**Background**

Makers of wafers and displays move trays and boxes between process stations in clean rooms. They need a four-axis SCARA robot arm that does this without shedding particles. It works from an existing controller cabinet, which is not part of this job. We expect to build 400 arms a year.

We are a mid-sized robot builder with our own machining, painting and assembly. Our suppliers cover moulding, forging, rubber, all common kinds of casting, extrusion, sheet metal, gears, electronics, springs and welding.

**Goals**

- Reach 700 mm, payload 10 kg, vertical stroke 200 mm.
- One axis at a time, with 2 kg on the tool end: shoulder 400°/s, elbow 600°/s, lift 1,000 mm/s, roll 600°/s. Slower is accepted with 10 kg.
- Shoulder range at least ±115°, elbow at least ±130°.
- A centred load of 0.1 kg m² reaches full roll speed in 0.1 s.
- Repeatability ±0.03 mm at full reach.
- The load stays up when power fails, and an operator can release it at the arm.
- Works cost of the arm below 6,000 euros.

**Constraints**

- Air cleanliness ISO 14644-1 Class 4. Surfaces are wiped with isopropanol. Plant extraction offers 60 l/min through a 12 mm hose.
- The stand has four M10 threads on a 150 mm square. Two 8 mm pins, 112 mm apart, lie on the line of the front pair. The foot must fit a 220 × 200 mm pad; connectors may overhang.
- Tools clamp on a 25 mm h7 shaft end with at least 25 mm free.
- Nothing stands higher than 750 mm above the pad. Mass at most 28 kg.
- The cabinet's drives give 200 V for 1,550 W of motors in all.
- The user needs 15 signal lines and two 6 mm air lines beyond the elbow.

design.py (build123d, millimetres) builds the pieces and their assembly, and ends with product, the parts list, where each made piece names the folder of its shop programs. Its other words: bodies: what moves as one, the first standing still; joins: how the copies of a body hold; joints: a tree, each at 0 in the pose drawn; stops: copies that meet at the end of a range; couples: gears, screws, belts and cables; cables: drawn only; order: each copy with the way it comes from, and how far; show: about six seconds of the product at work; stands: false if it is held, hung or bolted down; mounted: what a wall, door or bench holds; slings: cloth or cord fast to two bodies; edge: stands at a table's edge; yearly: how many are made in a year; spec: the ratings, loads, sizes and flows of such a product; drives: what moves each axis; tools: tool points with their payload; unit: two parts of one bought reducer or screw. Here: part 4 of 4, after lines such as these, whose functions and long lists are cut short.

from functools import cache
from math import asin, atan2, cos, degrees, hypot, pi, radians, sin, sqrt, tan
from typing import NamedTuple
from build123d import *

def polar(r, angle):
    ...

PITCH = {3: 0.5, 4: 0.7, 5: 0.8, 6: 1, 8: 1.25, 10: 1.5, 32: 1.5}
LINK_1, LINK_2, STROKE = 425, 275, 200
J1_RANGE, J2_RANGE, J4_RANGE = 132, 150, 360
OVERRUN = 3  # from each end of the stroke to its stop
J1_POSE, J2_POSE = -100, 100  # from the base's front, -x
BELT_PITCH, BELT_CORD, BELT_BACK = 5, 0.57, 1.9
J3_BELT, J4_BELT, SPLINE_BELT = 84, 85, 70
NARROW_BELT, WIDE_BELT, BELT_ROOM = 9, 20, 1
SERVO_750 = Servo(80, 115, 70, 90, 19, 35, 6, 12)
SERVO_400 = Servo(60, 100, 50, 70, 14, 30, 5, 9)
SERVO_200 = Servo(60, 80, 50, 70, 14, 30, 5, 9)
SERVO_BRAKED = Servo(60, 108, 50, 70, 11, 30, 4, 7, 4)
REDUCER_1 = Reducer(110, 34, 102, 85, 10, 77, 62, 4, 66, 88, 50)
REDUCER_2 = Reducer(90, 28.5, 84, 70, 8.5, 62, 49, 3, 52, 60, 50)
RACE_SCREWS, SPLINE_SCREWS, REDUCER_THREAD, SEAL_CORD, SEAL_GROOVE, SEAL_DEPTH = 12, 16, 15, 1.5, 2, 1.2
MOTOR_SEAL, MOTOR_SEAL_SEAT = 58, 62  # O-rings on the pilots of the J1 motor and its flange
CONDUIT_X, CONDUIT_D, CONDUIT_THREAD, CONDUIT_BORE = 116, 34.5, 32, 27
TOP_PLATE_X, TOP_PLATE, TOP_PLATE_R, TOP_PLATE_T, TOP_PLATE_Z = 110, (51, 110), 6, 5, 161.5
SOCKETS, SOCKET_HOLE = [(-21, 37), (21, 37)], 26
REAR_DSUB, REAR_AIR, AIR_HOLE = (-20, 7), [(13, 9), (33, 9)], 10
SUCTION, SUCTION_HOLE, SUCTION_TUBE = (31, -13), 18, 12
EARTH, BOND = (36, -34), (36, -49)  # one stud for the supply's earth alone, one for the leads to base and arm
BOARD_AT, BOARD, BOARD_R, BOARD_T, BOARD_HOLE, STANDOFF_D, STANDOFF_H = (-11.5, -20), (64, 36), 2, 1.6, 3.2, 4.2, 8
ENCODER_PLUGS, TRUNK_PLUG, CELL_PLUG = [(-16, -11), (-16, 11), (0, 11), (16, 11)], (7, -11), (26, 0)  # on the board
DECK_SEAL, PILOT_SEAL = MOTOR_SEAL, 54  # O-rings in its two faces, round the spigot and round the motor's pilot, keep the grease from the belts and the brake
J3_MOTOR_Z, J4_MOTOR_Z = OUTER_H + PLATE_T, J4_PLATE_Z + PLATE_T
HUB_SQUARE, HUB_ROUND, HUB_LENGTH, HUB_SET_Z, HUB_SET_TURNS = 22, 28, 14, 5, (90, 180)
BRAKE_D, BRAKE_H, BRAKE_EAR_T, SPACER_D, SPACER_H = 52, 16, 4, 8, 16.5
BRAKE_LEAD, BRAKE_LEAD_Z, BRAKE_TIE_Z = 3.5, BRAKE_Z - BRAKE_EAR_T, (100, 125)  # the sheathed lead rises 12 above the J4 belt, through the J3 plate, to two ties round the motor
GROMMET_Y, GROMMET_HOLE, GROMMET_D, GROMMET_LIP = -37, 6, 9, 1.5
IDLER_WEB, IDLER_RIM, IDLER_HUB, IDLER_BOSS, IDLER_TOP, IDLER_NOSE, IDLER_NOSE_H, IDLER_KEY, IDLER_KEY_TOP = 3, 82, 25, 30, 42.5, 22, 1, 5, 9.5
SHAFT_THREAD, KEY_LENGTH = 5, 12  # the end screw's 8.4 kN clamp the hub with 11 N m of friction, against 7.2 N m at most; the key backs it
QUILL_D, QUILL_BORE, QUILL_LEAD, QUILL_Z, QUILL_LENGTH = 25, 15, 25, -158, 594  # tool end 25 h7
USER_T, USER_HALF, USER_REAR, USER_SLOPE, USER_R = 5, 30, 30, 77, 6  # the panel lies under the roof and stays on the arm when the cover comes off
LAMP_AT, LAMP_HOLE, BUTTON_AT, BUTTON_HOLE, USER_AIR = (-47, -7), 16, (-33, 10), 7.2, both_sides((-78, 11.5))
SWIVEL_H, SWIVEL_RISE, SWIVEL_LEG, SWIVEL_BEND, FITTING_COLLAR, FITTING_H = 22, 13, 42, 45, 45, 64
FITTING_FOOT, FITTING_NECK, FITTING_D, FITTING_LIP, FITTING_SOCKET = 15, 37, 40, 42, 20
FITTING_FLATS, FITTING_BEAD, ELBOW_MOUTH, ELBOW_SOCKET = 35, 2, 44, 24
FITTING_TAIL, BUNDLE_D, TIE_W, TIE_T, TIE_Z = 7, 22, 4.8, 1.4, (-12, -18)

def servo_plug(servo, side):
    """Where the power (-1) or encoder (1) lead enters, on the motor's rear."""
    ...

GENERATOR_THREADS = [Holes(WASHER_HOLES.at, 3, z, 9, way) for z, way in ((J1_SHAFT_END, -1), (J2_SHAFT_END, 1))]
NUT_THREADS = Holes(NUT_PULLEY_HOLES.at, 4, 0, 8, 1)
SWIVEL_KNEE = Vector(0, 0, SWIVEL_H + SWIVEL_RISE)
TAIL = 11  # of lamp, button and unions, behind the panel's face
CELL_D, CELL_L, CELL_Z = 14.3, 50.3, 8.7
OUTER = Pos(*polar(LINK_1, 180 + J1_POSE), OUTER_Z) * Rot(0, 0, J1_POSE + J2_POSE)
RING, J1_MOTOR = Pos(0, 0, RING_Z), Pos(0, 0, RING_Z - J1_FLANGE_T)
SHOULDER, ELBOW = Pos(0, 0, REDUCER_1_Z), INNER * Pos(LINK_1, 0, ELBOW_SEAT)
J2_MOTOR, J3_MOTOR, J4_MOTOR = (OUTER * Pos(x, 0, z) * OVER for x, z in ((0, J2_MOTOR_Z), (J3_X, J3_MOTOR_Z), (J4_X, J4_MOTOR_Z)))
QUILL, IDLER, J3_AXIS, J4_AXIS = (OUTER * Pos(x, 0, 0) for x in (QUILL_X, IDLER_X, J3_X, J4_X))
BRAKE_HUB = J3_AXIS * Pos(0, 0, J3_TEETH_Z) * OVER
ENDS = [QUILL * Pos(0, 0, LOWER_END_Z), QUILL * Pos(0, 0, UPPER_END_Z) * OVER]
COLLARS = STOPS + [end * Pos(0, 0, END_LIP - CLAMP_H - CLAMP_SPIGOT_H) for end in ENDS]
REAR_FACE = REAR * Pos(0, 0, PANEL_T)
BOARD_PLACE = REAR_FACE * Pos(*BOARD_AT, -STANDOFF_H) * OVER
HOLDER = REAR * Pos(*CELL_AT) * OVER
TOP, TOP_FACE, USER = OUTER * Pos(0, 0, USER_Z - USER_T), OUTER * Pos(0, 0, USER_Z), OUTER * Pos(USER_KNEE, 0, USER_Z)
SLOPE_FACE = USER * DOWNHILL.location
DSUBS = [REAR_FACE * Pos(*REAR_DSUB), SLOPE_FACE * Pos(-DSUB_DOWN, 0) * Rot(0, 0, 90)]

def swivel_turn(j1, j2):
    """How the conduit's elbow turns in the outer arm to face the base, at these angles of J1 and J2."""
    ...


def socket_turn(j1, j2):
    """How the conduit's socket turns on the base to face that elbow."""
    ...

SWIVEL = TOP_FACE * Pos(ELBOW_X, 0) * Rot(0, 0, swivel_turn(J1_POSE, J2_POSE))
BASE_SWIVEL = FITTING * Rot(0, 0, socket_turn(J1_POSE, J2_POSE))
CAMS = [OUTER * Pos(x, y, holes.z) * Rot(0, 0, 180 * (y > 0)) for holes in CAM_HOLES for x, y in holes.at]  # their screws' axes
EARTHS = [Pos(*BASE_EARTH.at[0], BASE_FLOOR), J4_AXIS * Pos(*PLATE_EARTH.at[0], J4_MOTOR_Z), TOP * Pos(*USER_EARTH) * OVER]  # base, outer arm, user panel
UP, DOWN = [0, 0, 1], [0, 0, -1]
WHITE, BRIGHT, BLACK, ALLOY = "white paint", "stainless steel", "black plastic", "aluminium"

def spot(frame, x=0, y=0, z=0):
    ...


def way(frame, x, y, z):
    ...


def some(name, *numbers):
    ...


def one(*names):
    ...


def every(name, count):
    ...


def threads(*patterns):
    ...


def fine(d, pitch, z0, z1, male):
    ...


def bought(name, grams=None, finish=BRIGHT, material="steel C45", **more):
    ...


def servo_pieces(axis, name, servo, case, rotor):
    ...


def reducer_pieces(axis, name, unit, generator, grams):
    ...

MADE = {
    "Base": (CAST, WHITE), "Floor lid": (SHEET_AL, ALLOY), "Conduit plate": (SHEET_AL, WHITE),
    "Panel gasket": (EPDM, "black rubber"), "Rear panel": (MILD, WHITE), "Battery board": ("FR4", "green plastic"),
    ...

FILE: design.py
# Screws in the drives are of class 12.9 and are set with threadlocker
STANDARD = {
    "ISO4762 M3x10": ["Generator screw"], "ISO4762 M3x12": ["Collar screw"], "ISO4762 M3x20": ["J2 spline screw", "Elbow screw"], "ISO4762 M4x8": ["Base earth screw"],
    "ISO4762 M4x12": ["J3 plate screw", "J4 plate screw", "Carrier screw", "Nut pulley screw", "Spline pulley screw", "Cover screw"], "ISO4762 M4x16": ["Cam screw"],
    "ISO4762 M4x20": ["J1 spline screw", "J2 flange screw", "Bracket screw"], "ISO4762 M4x30": ["Shoulder screw"],
    "ISO4762 M5x14": ["Generator centre screw", "J3 motor screw", "J4 motor screw"], "ISO4762 M5x20": ["J1 ring screw", "J1 motor screw"],
    "ISO4762 M5x16": ["J2 motor screw", "Screw nut flange screw", "Spline nut flange screw", "Shaft screw"], "ISO4762 M8x12": ["J2 stop screw"], "ISO4762 M10x16": ["J1 stop screw"],
    "ISO7380 M3x5": ["Holder screw"], "ISO7380 M3x6": ["Board screw", "Anchor screw"], "ISO7380 M3x8": ["Floor lid screw", "Lid screw", "Cap screw"], "ISO7380 M3x10": ["Front screw"], "ISO7380 M3x16": ["Housing screw"],
    "ISO7380 M4x6": ["Arm earth screw"], "ISO7380 M4x8": ["Support screw", "User panel screw"], "ISO7380 M4x10": ["Rear panel screw"], "ISO7380 M4x12": ["Conduit plate screw"],
    "ISO7380 M4x25": ["Brake screw"], "ISO10642 M4x10": ["Pulley screw"], "ISO7089 M3": ["Housing washer"],
    "ISO4026 M4x4": ["Hub set screw"], "ISO4032 M4": ["Earth nut"], "ISO7089 M4": ["Slot washer", "Cover washer", "User panel washer"],
    "ISO2338 4x16": ["Bracket dowel", "Ring dowel"], "STUD M4x12": ["Earth stud"], "STANDOFF M3x8": ["Standoff"],
    f"ORING {MOTOR_SEAL}x{SEAL_CORD}": ["J1 motor seal", "J2 flange seal"], f"ORING {PILOT_SEAL}x{SEAL_CORD}": ["J2 motor seal"],
    **{f"ORING {d}x{SEAL_CORD}": [f"{axis} {side} seal"] for axis, unit in (("J1", REDUCER_1), ("J2", REDUCER_2)) for side, d in (("lower", unit.lower_seal), ("upper", unit.upper_seal))}}
BRIGHT_SCREWS = ["Conduit plate screw", "J2 stop screw", "Collar screw", "Housing screw", "Cover screw", "Front screw"]
BALL_SCREW, BALL_SPLINE = "ball screw spline shaft 25 x 25 with rotary nut", "rotary ball spline nut 25"
BRAKE = "spring-applied brake 24 V 6 W, 1.3 N m, with a sheathed lead of two cores"
# The threads of both swivels are set with a sealant for plastics
SWIVEL_UNIT, STRAIGHT_SWIVEL = (f"{kind}, M32 x 1.5, for 34.5 mm conduit" for kind in ("swivel conduit elbow 45 deg", "straight swivel conduit fitting"))
UNITS = {
    **servo_pieces("J1", "AC servo motor 200 V 750 W, 2.39 N m, 6500 rpm at most, shaft seal, absolute encoder", SERVO_750, 1750, 650),
    **servo_pieces("J2", "AC servo motor 200 V 400 W, 1.27 N m, 6500 rpm at most, shaft seal, absolute encoder", SERVO_400, 950, 350),
    **servo_pieces("J3", "AC servo motor 200 V 200 W, 0.64 N m, 6500 rpm at most, absolute encoder", SERVO_200, 620, 240),
    **servo_pieces("J4", "AC servo motor 200 V 200 W, 0.64 N m, 6500 rpm at most, absolute encoder, holding brake 24 V 1.3 N m", SERVO_BRAKED, 900, 260),
    **reducer_pieces("J1", "strain wave reducer size 25, 50:1, with crossed roller bearing", REDUCER_1, GENERATOR_THREADS[0], (510, 690, 210)),
    **reducer_pieces("J2", "strain wave reducer size 20, 50:1, with crossed roller bearing", REDUCER_2, GENERATOR_THREADS[1], (310, 380, 170)),
    "Quill": bought(BALL_SCREW, 1380, material="bearing steel 100Cr6"),
    "Screw nut": bought(BALL_SCREW, 560, threads=threads(NUT_THREADS)), "Screw nut bearing": bought(BALL_SCREW, 370),
    "Spline nut": bought(BALL_SPLINE, 650, threads=threads(NUT_THREADS)), "Spline nut bearing": bought(BALL_SPLINE, 370),
    "Brake": bought(BRAKE, 160, "blackened steel"), "Brake disc": bought(BRAKE, 12, "dark grey plastic", "bakelite"),
    **{f"Intermediate bearing {race}": bought("double row angular contact ball bearing 3202-2RS, 15 x 35 x 15.9", g, material="bearing steel 100Cr6") for race, g in (("outer", 46), ("inner", 20))},
    **{f"Bellows bearing {race}": bought("sealed ball bearing 6805-2RS, 25 x 37 x 7", g, material="bearing steel 100Cr6") for race, g in (("outer", 15), ("inner", 7))},
    **{name: bought(f"timing belt {teeth * BELT_PITCH}-5GT-{width}, glass cord", None, "black rubber", "rubber CR")
       for name, teeth, width in (("J3 belt", J3_BELT, NARROW_BELT), ("J4 belt", J4_BELT, NARROW_BELT), ("Spline belt", SPLINE_BELT, WIDE_BELT))},
    **{f"Upper {part}": bought("round bellows of polyurethane film, 85 mm, 21 folds, cuffs 50 and 50", None, "#e6e6e6 plastic", "TPU", flexible=True) for part in ("bellows", "cuff")},
    **{f"Lower {part}": bought("round bellows of polyurethane film, 88 mm, 21 folds, cuffs 50 and 60", None, "#b4b4b4 plastic", "TPU", flexible=True) for part in ("bellows", "cuff")},
    "Cuff clamp": bought("worm-drive hose clamp DIN 3017, 40 to 60", 22, material="stainless steel 304"),
    "Neck clamp": bought("worm-drive hose clamp DIN 3017, 50 to 70", 24, material="stainless steel 304"),
    "J1 buffer": bought("urethane cap 18 x 16 for a 12 mm pin, 90 Shore A", None, "white plastic", "TPU"), "Buffer post": bought("hardened dowel ISO 8734 12 m6 x 36", material="bearing steel 100Cr6"),
    "End cover seal": bought("end cover seal 42 x 7, rubber-clad steel", 12, "black rubber", "rubber NBR"), "Cable tie": bought("cable tie 4.8 x 160", None, BLACK, "PA6"),
    "Motor tie": bought("cable tie 4.8 x 250, heat-stabilised", None, BLACK, "PA6"), "Grommet": bought("grommet for a 3.5 mm lead, 6 mm hole, 5 mm plate", None, "black rubber", "rubber NBR"),
    "Cover sleeve": bought("spacer sleeve 6 x 4.3 x 4", material="brass C360"), "Housing sleeve": bought("spacer sleeve 4.5 x 3.2 x 10", material="brass C360"),
    "Key": bought(f"parallel key DIN 6885 AB {IDLER_KEY} x {IDLER_KEY} x {KEY_LENGTH}"), "Serrated washer": bought("serrated lock washer DIN 6798 A 4.3", None, "zinc steel", "spring steel"),
    "User panel seal": bought("self-adhesive foam strip 4 x 3, closed cell", None, "grey rubber", "foam"),
    "Jack post": bought("D-sub jack post, 4-40 UNC, with M3 x 6 stud", material="brass C360", threads=fine(3, PITCH[3], 0, -6, True)),
    **{name: bought(kind, None, "blackened steel", "spring steel", flexible=True)
       for name, kind in (("Carrier circlip", "circlip DIN 472 35"), ("Stop circlip", "circlip DIN 471 25"),
                          ("End ring circlip", "snap ring without lugs for a 37 mm bore, BR 37"), ("Quill circlip", "snap ring without lugs for a 25 mm shaft, WR 25"))},
    "Conduit fitting": bought(STRAIGHT_SWIVEL, None, BLACK, "PA6", threads=fine(CONDUIT_THREAD, 1.5, 0, -FITTING_TAIL, True)), "Conduit socket": bought(STRAIGHT_SWIVEL, None, BLACK, "PA6"),
    "Swivel base": bought(SWIVEL_UNIT, None, BLACK, "PA6", threads=fine(CONDUIT_THREAD, 1.5, 0, -FITTING_TAIL, True)), "Swivel elbow": bought(SWIVEL_UNIT, None, BLACK, "PA6"),
    "Power socket": bought("circular panel connector, 20 poles + PE, 250 V, four of 15 A, sixteen of 8 A and a leading earth contact", 60, material="zinc", threads=fine(SOCKET_HOLE, 1, 0, -10, True)),
    "Signal socket": bought("circular panel connector, 16 poles, shielded, 30 V 2 A", 60, material="zinc", threads=fine(SOCKET_HOLE, 1, 0, -10, True)),
    "Socket nut": bought("panel nut M26 x 1", None, material="brass C360", threads=fine(SOCKET_HOLE, 1, 0, 4, False)),
    "User socket": bought("D-sub connector, 15 poles, with dust cap", 12, "white plastic", "PBT-GF30"),
    "Air fitting": bought("push-in bulkhead union for 6 mm tube, M10 x 1", None, material="brass C360", threads=fine(AIR_HOLE, 1, 0, -TAIL, True)),
    "Air fitting nut": bought("panel nut M10 x 1", None, material="brass C360", threads=fine(AIR_HOLE, 1, 0, 3, False)),
    "Suction fitting": bought("push-in bulkhead union for 12 mm tube, M18 x 1", None, material="brass C360", threads=fine(SUCTION_HOLE, 1, 0, -TAIL, True)),
    "Suction fitting nut": bought("panel nut M18 x 1", None, material="brass C360", threads=fine(SUCTION_HOLE, 1, 0, 4, False)),
    "Lamp": bought("dome indicator lamp, LED 24 V 0.5 W, M16 x 1", None, "white plastic", "PC", threads=fine(LAMP_HOLE, 1, 0, -TAIL, True)),
    "Lamp nut": bought("panel nut M16 x 1", None, BLACK, "PA6", threads=fine(LAMP_HOLE, 1, 0, 3, False)),
    "Brake button": bought("push button switch 24 V 1 A, M7 x 0.75", None, "yellow plastic", "PA6", threads=fine(7, 0.75, 0, -TAIL, True)),
    "Button nut": bought("panel nut M7 x 0.75", None, material="brass C360", threads=fine(7, 0.75, 0, 2, False)),
    "Cell holder": bought("battery holder for one AA cell, with lead", None, BLACK, "PP"),
    "Encoder cell": bought("primary cell ER14505, AA, 3.6 V 2.4 Ah", 18, "#5a3d8a plastic")}

# The conduit's arch stands in the upright plane through its two fittings: (body, along it, height, rise in degrees)
# Its fine corrugations are left smooth
ARCH = [("base swivel", 0, 200, 90), ("base swivel", -2, 310, 95), ("base swivel", -18, 438, 90), ("inner arm", 50, 568, 38), ("inner arm", 156, 607, 0), ("inner arm", 305, 561, -30)]
ARCH_FRAME = Pos(CONDUIT_X, 0) * Rot(0, 0, socket_turn(J1_POSE, J2_POSE))
ELBOW_LEG = SWIVEL * Pos(SWIVEL_KNEE) * Rot(0, SWIVEL_BEND, 0)

# Where the leads lie in the conduit and in the ties: two air tubes, then leads of 5 mm, of 4 mm, twins, the brake's lead and the earth
LANES = [(0, -3.1), (0, 3.1), (-4.8, 0), (4.8, 0), (-5.2, 6.3), (5.2, 6.3), (-5.2, -6.3), (5.2, -6.3), (0, 8.3), (-9, 0), (9, 0), (0, -8.2), (-8.2, -3.9)]
TIED = TIE_Z[-1] - TIE_W / 2  # where they leave the last tie


def at(body, frame, place, heading):
    return [body, spot(frame, *place), way(frame, *heading)]


def arch(lane=(0, 0)):
    """From inside the base's fitting to inside the elbow's socket."""
    u, v = lane
    points = [at(body, ARCH_FRAME * Pos(s, 0, z) * Rot(0, 90 - rise, 0), (u, v, 0), UP) for body, s, z, rise in ARCH]
    return points + [at("swivel", ELBOW_LEG, (u, -v, SWIVEL_LEG), DOWN)]


def conduit():
    """Each end is pushed home to the floor of its socket."""
    start = [at("base swivel", BASE_SWIVEL, (0, 0, z), UP) for z in (FITTING_H - FITTING_SOCKET, FITTING_H)]
    return {"d": CONDUIT_D, "finish": "#1c1c1c plastic", "through": start + arch()[1:] + [at("swivel", ELBOW_LEG, (0, 0, SWIVEL_LEG - ELBOW_SOCKET), DOWN)]}


def run(body, frame, start, points, end, aside=0):
    """From start to end through free points of the frame; at each, the lead halves the angle between its neighbours."""
    places = [Vector(start[1]), *[Vector(spot(frame, x, y + 0.7 * aside, z + 0.7 * aside)) for x, y, z in points], Vector(end[1])]
    ways = [((b - a).normalized() + (c - b).normalized()).normalized() for a, b, c in zip(places, places[1:], places[2:])]
    return [start, *[[body, list(place), [round(v, 4) for v in heading]] for place, heading in zip(places[1:], ways)], end]


def in_base(d, finish, start, points, end):
    return {"d": d, "finish": finish, "through": run("base", Location(), start, points, end)}


def in_arm(d, finish, start, points, end):
    return {"d": d, "finish": finish, "through": run("outer arm", OUTER, start, points, end)}


def lead(d, finish, start, loop, lane, points, end, aside=0, onward=()):
    """From the rear panel round a loop in the base, through the conduit, to a part in the outer arm, and onward through what holds it there."""
    u, v = LANES[lane][0], LANES[lane][1] + aside
    below = run("base", Location(), start, loop, at("base", ARCH_FRAME, (u, v, TOP_PLATE_Z + TIED), UP), aside)
    above = run("outer arm", OUTER, at("outer arm", SWIVEL, (u, -v, TIED - USER_T), DOWN), points, end, aside)
    return {"d": d, "finish": finish, "through": below + arch((u, v)) + [at("swivel", SWIVEL, (u, -v, SWIVEL_H), DOWN)] + above + list(onward)}


def from_panel(place, depth, du=0, dv=0):
    return at("base", REAR_FACE, (place[0] + du, place[1] + dv, -depth), DOWN)


def power(du, dv):
    return from_panel(SOCKETS[0], 10, du, dv)


def signal(du, dv):
    return from_panel(SOCKETS[1], 10, du, dv)


def from_board(place, aside=0):
    return at("base", BOARD_PLACE, (place[0], place[1] + aside, BOARD_T), UP)


def back(point):
    body, place, heading = point
    return [body, place, [-v for v in heading]]


def to_motor(body, frame, servo, side):
    return at(body, frame, servo_plug(servo, side), UP)


def to_j4(side):
    """Its plugs face the elbow, since the air tubes pass over them."""
    x, y, z = servo_plug(SERVO_BRAKED, side)
    return at("outer arm", J4_MOTOR, (x + 7, y, z + 12), (-1, 0, 0))


def brake_way():
    """Down the J3 motor under its ties, through the grommet, and round a quarter turn into the brake."""
    tied, bend = -(SERVO_200.frame + BRAKE_LEAD) / 2, -GROMMET_Y - BRAKE_D / 2
    places = [(tied, z) for z in BRAKE_TIE_Z[::-1]] + [(GROMMET_Y, z) for z in (J3_MOTOR_Z + GROMMET_LIP, BRAKE_LEAD_Z + bend)]
    return [at("outer arm", J3_AXIS, (0, y, z), DOWN) for y, z in places] + [at("outer arm", J3_AXIS, (0, -BRAKE_D / 2, BRAKE_LEAD_Z), (0, 1, 0))]


def to_earth(body, k):
    return at(body, EARTHS[k], (0, 0, 4.5 if body == "base" else 2.7), DOWN)


def to_panel(place, aside=0):
    return at("outer arm", TOP_FACE, (place[0], place[1] + aside, -TAIL), UP)


POWER_LEAD, SIGNAL_LEAD, CONTROL_LEAD, EARTH_LEAD, AIR_TUBE = "orange rubber", "green rubber", "grey rubber", "#9acd32 rubber", "blue plastic"
TWIN = (("red rubber", 1), ("black rubber", -1))  # two single wires side by side
BRAKE_TIE, *BRAKE_WAY = brake_way()
SUPPLY_STUD, BOND_STUD = from_panel(EARTH, 12), from_panel(BOND, 12)
# Supply rails; the fuses, the four servo drives and the two-channel stop that cuts them are in the controller's cabinet.
#   200 V three-phase from each drive, by the power socket: J1 4.4 A, 13 A peak, 4 x 0.75 mm2; J2 2.6 A, 8 A peak, J3 and J4 1.5 A, 4.5 A peak, 4 x 0.5 mm2; the fourth core earths the motor
#   24 V 0.6 A from the controller's brake outputs, by the power socket: the J3 brake by a sheathed lead of 2 x 0.25 mm2, and by two more cores of its power lead the J4 brake; both close when the stop circuit opens
#   24 V 0.05 A by the signal socket: the lamp from a controller output, the brake release button to a controller input
#   5 V 0.6 A and four serial pairs from the drives, by the signal socket and the battery board: the four encoders
#   3.6 V 0.2 mA from the cell, by the battery board: the encoders' turn counters; the cell is changed while the controller is on
#   The motors' 16 cores and the brakes' 4 take the power socket's 20 poles
#   Earth from the power socket's own leading contact to a stud of its own in the rear panel; from a second stud to the base and the outer arm, and on to the user panel; a serrated washer under each lug bites bare metal
#   15 user lines between the two D-sub sockets, and two air tubes at 6 bar; the 12 mm union of the rear panel draws 60 l/min out of base, conduit, outer arm and bellows
# The leads' slack lets the rear panel be drawn out 80 mm. With the upper bellows off and the elbow turned to the quill, the cover lifts off along the conduit, and nothing is unplugged.
# A lead of several cores is drawn as one, without its keyed plugs or ring lugs
CABLES = [
    conduit(),
    in_base(6, POWER_LEAD, power(0, -7), [(77, 40, 18)], to_motor("base", J1_MOTOR, SERVO_750, -1)),
    in_base(4, SIGNAL_LEAD, from_board(ENCODER_PLUGS[1]), [(11, -43, 15)], to_motor("base", J1_MOTOR, SERVO_750, 1)),
    in_base(5, SIGNAL_LEAD, signal(0, -7), [(108, 7, 91)], back(from_board(TRUNK_PLUG))),
    *[in_base(1.5, finish, at("base", HOLDER, (27, 2 * s, CELL_Z), (1, 0.2, 1)), [], back(from_board(CELL_PLUG, -s))) for finish, s in TWIN],
    in_base(2.5, EARTH_LEAD, power(0, 0), [(111, -26, 89)], back(SUPPLY_STUD)),
    in_base(2.5, EARTH_LEAD, BOND_STUD, [(85, 17, 64)], to_earth("base", 0)),
    lead(2.5, EARTH_LEAD, BOND_STUD, [(99, 16, 29), (97, -5, 39), (107, -14, 58)], 12, [(-9, 33, 130)], to_earth("outer arm", 1)),
    in_arm(2.5, EARTH_LEAD, back(to_earth("outer arm", 1)), [(-72, 34, 135)], to_earth("outer arm", 2)),
    lead(5, POWER_LEAD, power(-6, 3), [(89, -23, 104), (83, -3, 99), (95, 11, 108)], 2, [(-5, 24, 135), (-32, 28, 136), (-34, 20, 161), (1, 13, 164)], to_motor("outer arm", J2_MOTOR, SERVO_400, -1)),
    lead(5, POWER_LEAD, power(0, 7), [(85, -35, 109), (83, -14, 92), (106, 1, 104)], 4, [(-31, 18, 145), (-82, 19, 178)], to_motor("outer arm", J3_MOTOR, SERVO_200, -1)),
    lead(5, POWER_LEAD, power(6, 3), [(82, -25, 90), (69, -3, 101)], 5, [(-14, 0, 154)], to_j4(-1)),
    lead(4, SIGNAL_LEAD, from_board(ENCODER_PLUGS[0]), [(97, -17, 69), (88, 2, 75), (93, 15, 90)], 7, [(6, -5, 163)], to_motor("outer arm", J2_MOTOR, SERVO_400, 1)),
    lead(4, SIGNAL_LEAD, from_board(ENCODER_PLUGS[2]), [(75, 0, 58), (67, 7, 87)], 8, [(-20, -9, 154), (-49, -24, 161), (-94, -16, 174)], to_motor("outer arm", J3_MOTOR, SERVO_200, 1)),
    lead(4, SIGNAL_LEAD, from_board(ENCODER_PLUGS[3]), [(77, -2, 67)], 6, [(-5, -1, 154)], to_j4(1)),
    lead(BRAKE_LEAD, CONTROL_LEAD, power(-6, -4), [(89, -12, 105), (111, 13, 107)], 11, [(-1, -10, 145), (-61, -29, 168)], BRAKE_TIE, onward=BRAKE_WAY),
    *[lead(1.8, finish, signal(s - 5, 4), [(86, 22, 108), (100, 8, 96)], 10, [(-10, -9, 159)], to_panel(LAMP_AT, 3 * s), s) for finish, s in TWIN],
    *[lead(1.8, finish, signal(s + 5, 4), [(90, 15, 101), (100, -12, 102)], 9, [(-16, 12, 158)], to_panel(BUTTON_AT, 1.5 * s), s) for finish, s in TWIN],
    lead(5, CONTROL_LEAD, from_panel(REAR_DSUB, 9), [(89, -7, 81), (77, 11, 98)], 3, [(-64, -24, 149)], at("outer arm", DSUBS[1], (0, 0, -9), UP)),
    lead(6, AIR_TUBE, from_panel(REAR_AIR[0], TAIL), [(74, 17, 83), (56, 6, 88), (55, -11, 95), (76, -25, 103)], 0, [(-16, -37, 137), (-59, -48, 145)], to_panel(USER_AIR[0])),
    lead(6, AIR_TUBE, from_panel(REAR_AIR[1], TAIL), [(82, 16, 76), (73, -4, 93)], 1, [(-25, 46, 134), (-69, 39, 149)], to_panel(USER_AIR[1]))]


def put(copies, side=UP, travel=40):
    return {"put": copies, "from": side, "travel": travel}


def group(name, first, steps, side=UP, travel=60):
    return [{"group": name, "steps": [{"put": first}, *steps]}, put([f"@{name}"], side, travel)]


def anchored(k):
    return [put(some("Harness anchor", k), DOWN), put(some("Anchor screw", 2 * k - 1, 2 * k), DOWN), *[{"put": some("Cable tie", n), "in_place": "tied"} for n in (2 * k - 1, 2 * k)]]


def earthed(k, screw, side, travel):
    return [put(some("Serrated washer", k), side, travel), put(screw, side, travel)]


def tensioned(cams, washers, screws):
    """The belt lies on both pulleys: the cams, turned alike, pull it tight, and then the screws in the slots hold it so."""
    return [put(some("Tension cam", *cams), UP, 120), put(some("Cam screw", *cams), UP, 120), put(some("Slot washer", *range(washers, washers + 4)), UP, 120), put(every(screws, 4), UP, 120)]


def reducer(axis):
    return one(f"{axis} circular spline", f"{axis} flexspline", f"{axis} wave generator")


def generator_washer(k, side):
    return [put(some("Generator washer", k), side, 70), put(some("Generator centre screw", k) + some("Generator screw", 3 * k - 2, 3 * k - 1, 3 * k), side, 70)]


def collar_on(k, side, travel):
    return [put(some("Collar", k), side, travel), put(some("Collar screw", k), way(COLLARS[k - 1], 0, -1, 0), 25)]


def stop_on(k, side):
    return [put(some("Stop pad", k), side, 150), *collar_on(k, side, 150), put(some("Stop circlip", k), side, 150)]


def end_on(k, side):
    inward = [-v for v in side]
    inside = [put(some("Bellows bearing outer", k) + some("Bellows bearing inner", k), inward, 20), put(some("End ring circlip", k), inward, 20)]
    return [*group(f"bellows end {k}", some("Bellows end ring", k), inside, side, 60), *collar_on(k + 2, side, 50)]


BACK, FORWARD, OFF_SLOPE = [1, 0, 0], [-1, 0, 0], way(SLOPE_FACE, 0, 0, 1)
# The outer arm is wired while it is open; the harness's free end then goes through the cover's window, the swivel and the conduit to the base
ORDER = [
    {"put": one("Base")}, *earthed(1, one("Base earth screw"), UP, 170), put(every("Ring dowel", 2)), put(every("Buffer post", 2)), put(every("J1 buffer", 2)),
    *group("J1 drive", one("J1 ring"), [
        put(one("J1 lower seal")), put(reducer("J1")), put(every("J1 spline screw", SPLINE_SCREWS), DOWN), put(some("J1 motor seal", 1), DOWN), put(one("J1 motor flange"), DOWN),
        put(some("J1 motor seal", 2), DOWN), put(one("J1 motor", "J1 rotor"), DOWN, 60), put(every("J1 motor screw", 4), DOWN, 120), *generator_washer(1, UP), put(one("J1 upper seal"))], UP, 140),
    put(every("J1 ring screw", 8), UP, 60),
    put(one("Floor gasket"), DOWN), put(one("Floor lid"), DOWN), put(every("Floor lid screw", 4), DOWN),
    put(one("Plate gasket")), *group("conduit plate", one("Conduit plate"), [put(one("Conduit fitting", "Conduit socket")), *anchored(1)]), put(every("Conduit plate screw", 4)),
    *group("inner arm", one("Inner arm"), [
        put(one("J2 lower seal")), put(reducer("J2")), put(every("J2 spline screw", SPLINE_SCREWS), DOWN, 60), put(one("J2 upper seal")), put(every("J2 stop screw", 2)),
        put(one("Inner arm lid"), DOWN), put(every("Lid screw", 8) + one("J1 stop screw"), DOWN)]),
    put(every("Shoulder screw", 12)),
    put(one("Outer arm")), put(every("Elbow screw", 12), UP, 80),
    *group("J2 drive", one("J2 motor flange"), [
        put(one("J2 motor seal")), put(one("J2 motor", "J2 rotor")), put(every("J2 motor screw", 4), UP, 120), put(one("J2 flange seal"), DOWN)], UP, 80),
    put(every("J2 flange screw", 4), UP, 130), *generator_washer(2, DOWN),
    put(one("End cover seal"), DOWN, 50), put(one("Cap gasket"), DOWN), put(one("Elbow cap"), DOWN), put(every("Cap screw", 4), DOWN),
    put(one("Spline nut bearing", "Spline nut"), UP, 100), put(every("Spline nut flange screw", 6), UP, 70), put(one("Spline pulley"), DOWN), put(every("Spline pulley screw", 6), DOWN),
    *group("intermediate", one("Bearing carrier"), [
        put(one("Intermediate bearing outer", "Intermediate bearing inner")), put(one("Carrier circlip")), put(one("Intermediate shaft"), DOWN, 50), put(one("Key"), UP, 20)], UP, 90),
    put(one("Spline belt"), DOWN), put(some("Pulley flange", 2), DOWN), put(some("Pulley screw", 2), DOWN), *tensioned([5], 9, "Carrier screw"),
    put(one("Intermediate pulley"), UP, 60), put(one("Shaft flange"), UP, 50), put(one("Shaft screw"), UP, 50), put(one("J4 belt"), UP, 60),
    group("J4 drive", one("J4 motor plate"), [
        put(one("J4 motor", "J4 rotor")), put(every("J4 motor screw", 4), UP, 120), put(one("J4 motor pulley"), DOWN), put(some("Pulley flange", 1), DOWN), put(some("Pulley screw", 1), DOWN)])[0],
    {"put": ["@J4 drive"], "path": [[-8, 0, 0], [0, 0, 130]]}, *tensioned([3, 4], 5, "J4 plate screw"), *earthed(2, some("Arm earth screw", 1), UP, 120),
    *group("J3 drive", one("J3 motor plate"), [
        put(one("Grommet")), put(one("J3 motor", "J3 rotor")), put(every("J3 motor screw", 4), UP, 100), put(one("J3 motor pulley"), DOWN), put(one("J3 belt"), DOWN), put(one("Brake hub"), DOWN),
        *[put(some("Hub set screw", k + 1), way(BRAKE_HUB, *polar(1, turn), 0), 20) for k, turn in enumerate(HUB_SET_TURNS)],
        put(every("Brake spacer", 3), DOWN), put(one("Brake", "Brake disc"), DOWN), put(every("Brake screw", 3), DOWN), {"put": every("Motor tie", 2), "in_place": "tied"}], UP, 130),
    put(every("Bracket dowel", 2)), put(one("Nut bracket")), put(every("Bracket screw", 4), UP, 70),
    *group("quill", one("Quill", "Screw nut", "Screw nut bearing"), [put(one("Screw nut pulley"), DOWN, 240), put(every("Nut pulley screw", 6), DOWN)], UP, 260),
    put(every("Screw nut flange screw", 6), UP, 60), *tensioned([1, 2], 1, "J3 plate screw"), *stop_on(1, DOWN), *stop_on(2, UP),
    *group("user panel", one("User panel"), [
        put(one("User panel seal")), put(one("Lamp", "Brake button") + some("Air fitting", 3, 4)), put(one("Lamp nut", "Button nut") + some("Air fitting nut", 3, 4), DOWN),
        put(some("User socket", 2), OFF_SLOPE), put(some("Jack post", 3, 4), OFF_SLOPE), *earthed(3, some("Arm earth screw", 2), DOWN, 40),
        put(every("Panel support", 2), DOWN), put(every("User panel washer", 4), DOWN), put(every("User panel screw", 4), DOWN), *anchored(2)], UP, 120),
    put(every("Support screw", 4), UP, 140),
    put(one("Housing gasket"), DOWN, 170), put(one("Belt housing"), DOWN, 170), *[put(every(name, 4), DOWN, 60) for name in ("Housing sleeve", "Housing washer", "Housing screw")],
    put(one("Cover gasket"), UP, 380), put(one("Cover"), UP, 380),
    *[put(every(name, 4), UP, 140) for name in ("Cover sleeve", "Cover washer", "Cover screw")], put(every("Front screw", 2), OFF_SLOPE), put(one("Swivel base", "Swivel elbow")),
    put(one("Panel gasket"), BACK),
    *group("rear panel", one("Rear panel"), [
        put(every("Standoff", 4) + every("Earth stud", 2), BACK), put(one("Power socket", "Signal socket", "User socket", "Suction fitting") + every("Air fitting", 2), BACK),
        put(every("Socket nut", 2) + every("Air fitting nut", 2) + one("Suction fitting nut") + some("Serrated washer", 4, 5), FORWARD), put(every("Earth nut", 2), FORWARD), put(every("Jack post", 2), BACK),
        put(one("Battery board", "Cell holder"), FORWARD), put(every("Board screw", 4) + every("Holder screw", 2), FORWARD), put(one("Encoder cell"), FORWARD)], BACK),
    put(every("Rear panel screw", 6), BACK),
    put(some("Quill circlip", 1), DOWN, 70), put(one("Neck clamp"), DOWN, 130), put(one("Lower bellows", "Lower cuff"), DOWN, 130), put(some("Cuff clamp", 1), DOWN, 70), *end_on(1, DOWN),
    put(some("Quill circlip", 2), UP, 40), put(some("Cuff clamp", 3), UP, 290), put(one("Upper bellows", "Upper cuff"), UP, 290), put(some("Cuff clamp", 2), UP, 40), *end_on(2, UP)]

BODIES = {
    "base": one("Base"),
    "J1 rotor": one("J1 rotor", "J1 wave generator", "Generator washer", "Generator centre screw") + every("Generator screw", 3),
    "inner arm": one("Inner arm", "J1 flexspline", "J1 upper seal", "Inner arm lid", "J1 stop screw", "End cover seal", "Cap gasket", "Elbow cap", "J2 circular spline", "J2 lower seal")
    + every("Shoulder screw", 12) + every("Lid screw", 8) + every("J2 stop screw", 2) + every("Cap screw", 4) + every("J2 spline screw", SPLINE_SCREWS),
    "J2 rotor": one("J2 rotor", "J2 wave generator") + some("Generator washer", 2) + some("Generator centre screw", 2) + some("Generator screw", 4, 5, 6),
    "outer arm": one(
        "Outer arm", "J2 flexspline", "J2 upper seal", "J2 motor flange", "J2 flange seal", "J2 motor seal", "J2 motor", "J3 motor plate", "J3 motor", "Brake", "Grommet", "J3 belt", "Nut bracket", "Screw nut bearing",
        "J4 motor plate", "J4 motor", "J4 belt", "Bearing carrier", "Intermediate bearing outer", "Carrier circlip", "Spline belt", "Spline nut bearing", "Lower bellows", "Upper bellows", "Neck clamp",
        "Housing gasket", "Belt housing", "Cover gasket", "Cover", "User panel", "User panel seal", "Lamp", "Lamp nut", "Brake button", "Button nut", "Swivel base")
    + [copy for name, count in (
        ("Elbow screw", 12), ("J2 flange screw", 4), ("J2 motor screw", 4), ("J3 motor screw", 4), ("Slot washer", 12), ("J3 plate screw", 4), ("Brake spacer", 3), ("Brake screw", 3),
        ("Bracket dowel", 2), ("Bracket screw", 4), ("Screw nut flange screw", 6), ("J4 motor screw", 4), ("J4 plate screw", 4), ("Carrier screw", 4), ("Tension cam", len(CAMS)), ("Cam screw", len(CAMS)),
        ("Spline nut flange screw", 6), ("Motor tie", 2), ("Housing sleeve", 4), ("Housing washer", 4), ("Housing screw", 4), ("Cover screw", 4), ("Cover sleeve", 4), ("Cover washer", 4), ("Arm earth screw", 2),
        ("Panel support", 2), ("Support screw", 4), ("User panel washer", 4), ("User panel screw", 4), ("Front screw", 2)) for copy in every(name, count)]
    + some("Cuff clamp", 3) + some("Harness anchor", 2) + some("User socket", 2) + some("Serrated washer", 2, 3)
    + [copy for name in ("Anchor screw", "Cable tie", "Jack post", "Air fitting", "Air fitting nut") for copy in some(name, 3, 4)],
    "swivel": one("Swivel elbow"),
    "base swivel": one("Conduit socket"),
    "J4 rotor": one("J4 rotor", "J4 motor pulley", "Pulley flange", "Pulley screw"),
    "intermediate": one("Intermediate shaft", "Key", "Intermediate pulley", "Intermediate bearing inner", "Shaft flange", "Shaft screw") + some("Pulley flange", 2) + some("Pulley screw", 2),
    "spline nut": one("Spline nut", "Spline pulley") + every("Spline pulley screw", 6),
    "J3 rotor": one("J3 rotor", "J3 motor pulley", "Brake hub", "Brake disc") + every("Hub set screw", 2),
    "screw nut": one("Screw nut", "Screw nut pulley") + every("Nut pulley screw", 6),
    "quill": one("Quill") + every("Collar", 4) + every("Collar screw", 4) + every("Stop pad", 2) + every("Bellows bearing inner", 2) + every("Quill circlip", 2) + every("Stop circlip", 2),
    **{f"{end} end": [f"{name}-{k}" for name in ("Bellows end ring", "Bellows bearing outer", "End ring circlip", "Cuff clamp")] + one(f"{end.title()} cuff") for k, end in ((1, "lower"), (2, "upper"))}}


def hinge(name, on, moves, frame, z=0, **more):
    return {"name": name, "type": "hinge", "on": on, "moves": moves, "at": spot(frame, 0, 0, z), "axis": UP, **more}


def pose(j1, j2, j3, j4, seconds):
    swivels = {name: round(turn(j1, j2) - turn(J1_POSE, J2_POSE)) for name, turn in (("swivel", swivel_turn), ("base swivel", socket_turn))}
    return {"move": {"J1": j1 - J1_POSE, "J2": j2 - J2_POSE, "J3": j3, "J4": j4, **swivels, "lower end": -j4, "upper end": -j4}, "seconds": seconds}


product = {
    "name": "Cleanroom SCARA robot, 700 mm, 10 kg",
    "yearly": 400,
    "pieces": {
        **{name: {"folder": name.lower().replace(" ", "_"), "material": material, "finish": finish} for name, (material, finish) in MADE.items()},
        **{name: {"bought": size, **({"finish": BRIGHT} if name in BRIGHT_SCREWS else {})} for size, names in STANDARD.items() for name in names},
        **UNITS},
    "bodies": BODIES,
    "joins": [
        *[[copy, "Rear panel-1", "press"] for copy in every("Standoff", 4) + every("Earth stud", 2)],
        *[[pin, "Base-1", "press"] for pin in every("Buffer post", 2) + every("Ring dowel", 2)],
        *[[f"J1 buffer-{k}", f"Buffer post-{k}", "press"] for k in (1, 2)],
        *[[f"Cable tie-{k + 1}", f"Harness anchor-{k // 2 + 1}", "tie"] for k in range(4)],
        *[[tie, "J3 motor-1", "tie"] for tie in every("Motor tie", 2)],
        ["Grommet-1", "J3 motor plate-1", "snap"],
        ["User panel seal-1", "User panel-1", "glue"],
        ["End cover seal-1", "Inner arm-1", "press"],
        ["Encoder cell-1", "Cell holder-1", "snap"],
        *[[pin, "Outer arm-1", "press"] for pin in every("Bracket dowel", 2)],
        ["Carrier circlip-1", "Bearing carrier-1", "snap"],
        *[join for k in (1, 2) for join in (
            [f"Stop pad-{k}", f"Collar-{k}", "glue"], [f"Quill circlip-{k}", "Quill-1", "snap"], [f"Stop circlip-{k}", "Quill-1", "snap"],
            [f"End ring circlip-{k}", f"Bellows end ring-{k}", "snap"])],
        *[[collar, "Quill-1", "clamp"] for collar in every("Collar", 4)],
        *[[f"{end} cuff-1", f"{name}-{k}", "clamp"] for k, end in ((1, "Lower"), (2, "Upper")) for name in ("Cuff clamp", "Bellows end ring")],
        ["Cuff clamp-3", "Upper bellows-1", "clamp"], ["Neck clamp-1", "Lower bellows-1", "clamp"]],
    "joints": [
        hinge("J1", "base", "inner arm", SHOULDER, 20, range=[-J1_RANGE - J1_POSE, J1_RANGE - J1_POSE]),
        hinge("J2", "inner arm", "outer arm", ELBOW, 17, range=[-J2_RANGE - J2_POSE, J2_RANGE - J2_POSE]),
        hinge("J4", "outer arm", "spline nut", QUILL, 20, range=[-J4_RANGE, J4_RANGE]),
        {"name": "J3", "type": "slide", "on": "spline nut", "moves": "quill", "at": spot(QUILL, 0, 0, 20), "axis": UP, "range": [-STROKE - OVERRUN, OVERRUN]},
        hinge("J1 rotor", "base", "J1 rotor", RING), hinge("J2 rotor", "outer arm", "J2 rotor", J2_MOTOR),
        hinge("intermediate", "outer arm", "intermediate", IDLER, 15), hinge("J4 rotor", "outer arm", "J4 rotor", J4_MOTOR),
        # The screw nut's bearing is in the outer arm; its turn is counted from the spline nut, since only their difference lifts the quill
        hinge("screw nut", "spline nut", "screw nut", QUILL, 83), hinge("J3 rotor", "outer arm", "J3 rotor", J3_MOTOR),
        hinge("lower end", "quill", "lower end", ENDS[0], 5), hinge("upper end", "quill", "upper end", ENDS[1], 5),
        # The swivels have no stops of their own: these ranges are what the conduit asks of them
        hinge("base swivel", "base", "base swivel", BASE_SWIVEL, 7, range=[round(end - socket_turn(J1_POSE, J2_POSE)) for end in (60, 300)]),
        hinge("swivel", "outer arm", "swivel", SWIVEL, 7, range=[round(end - swivel_turn(J1_POSE, J2_POSE)) for end in (-170, 170)])],
    # The stops of J1 and J2 stand just beyond the controller's ranges, at 132.3 and 152 degrees. They bound the arm when it is taught or pushed by hand; at speed the controller keeps the ranges
    "stops": [{"joint": "J3", "at": OVERRUN, "between": ["Stop pad-1", "Spline pulley-1"]}, {"joint": "J3", "at": -STROKE - OVERRUN, "between": ["Stop pad-2", "Screw nut-1"]}],
    "couples": [
        {"follows": "J1 rotor", "drive": "J1", "ratio": -REDUCER_1.ratio, "between": ["J1 wave generator-1", "J1 flexspline-1"], "unit": True},
        {"follows": "J2 rotor", "drive": "J2", "ratio": -REDUCER_2.ratio - 1, "between": ["J2 wave generator-1", "J2 flexspline-1"], "unit": True},
        {"follows": "screw nut", "drive": "J3", "ratio": -360 / QUILL_LEAD, "between": ["Screw nut-1", "Quill-1"], "unit": True},
        {"follows": "J3 rotor", "drive": "screw nut", "between": ["J3 motor pulley-1", "Screw nut pulley-1"], "belt": "J3 belt-1"},
        {"follows": "intermediate", "drive": "J4", "between": ["Intermediate shaft-1", "Spline pulley-1"], "belt": "Spline belt-1"},
        {"follows": "J4 rotor", "drive": "intermediate", "between": ["J4 motor pulley-1", "Intermediate pulley-1"], "belt": "J4 belt-1"}],
    # J1 and J2: the reducers' ratings, to which the drives limit their current; at full speed their wave generators turn 3750 rpm of the 5600 allowed in grease, and 6120 of 6500.
    # J3 and J4: 0.64 and 1.91 N m at the motors, with 88% and 94% left after the gearing.
    "drives": [
        {"joint": "J1", "by": one("J1 motor", "J1 rotor"), "rated": 51, "peak": 127, "speed": 450},
        {"joint": "J2", "by": one("J2 motor", "J2 rotor"), "rated": 33, "peak": 73, "speed": 720},
        {"joint": "J3", "by": one("J3 motor", "J3 rotor"), "rated": 280, "peak": 840, "speed": 1120, "brake": True, "with": "J4"},
        {"joint": "J4", "by": one("J4 motor", "J4 rotor"), "rated": 6.3, "peak": 18.8, "speed": 684, "brake": True}],
    "tools": [{"on": "Quill-1", "at": spot(QUILL, 0, 0, QUILL_Z), "payload_kg": 10}],
    # Each bellows is a tube of film that folds between its two cuffs, and is never drawn taut
    "slings": [["Upper bellows-1", "outer arm", "upper end"], ["Lower bellows-1", "outer arm", "lower end"]],
    "cables": CABLES,
    "order": ORDER,
    "show": [
        pose(-55, 70, 0, 0, 0.8), pose(-55, 70, -150, 0, 0.6), pose(-55, 70, 0, 0, 0.6),
        pose(45, -60, 0, 180, 1.3), pose(45, -60, -STROKE, 270, 0.7), pose(45, -60, 0, 270, 0.7), pose(J1_POSE, J2_POSE, 0, 0, 1.5)],
    "stands": False,
    "mounted": one("Base"),
    "edge": [-1, 0, 100],
    "spec": {"grams": 24000, "volts": 200, "watts": 1550, "loads": [{"on": "Quill-1", "newtons": 98, "way": DOWN, "at": spot(QUILL, 0, 0, QUILL_Z)}],
             "flows": [{"of": "air", "bar": 0, "in": spot(REAR_FACE, *SUCTION, 1 - TAIL), "out": spot(REAR_FACE, *SUCTION, 12), "bore": 10}]},
}
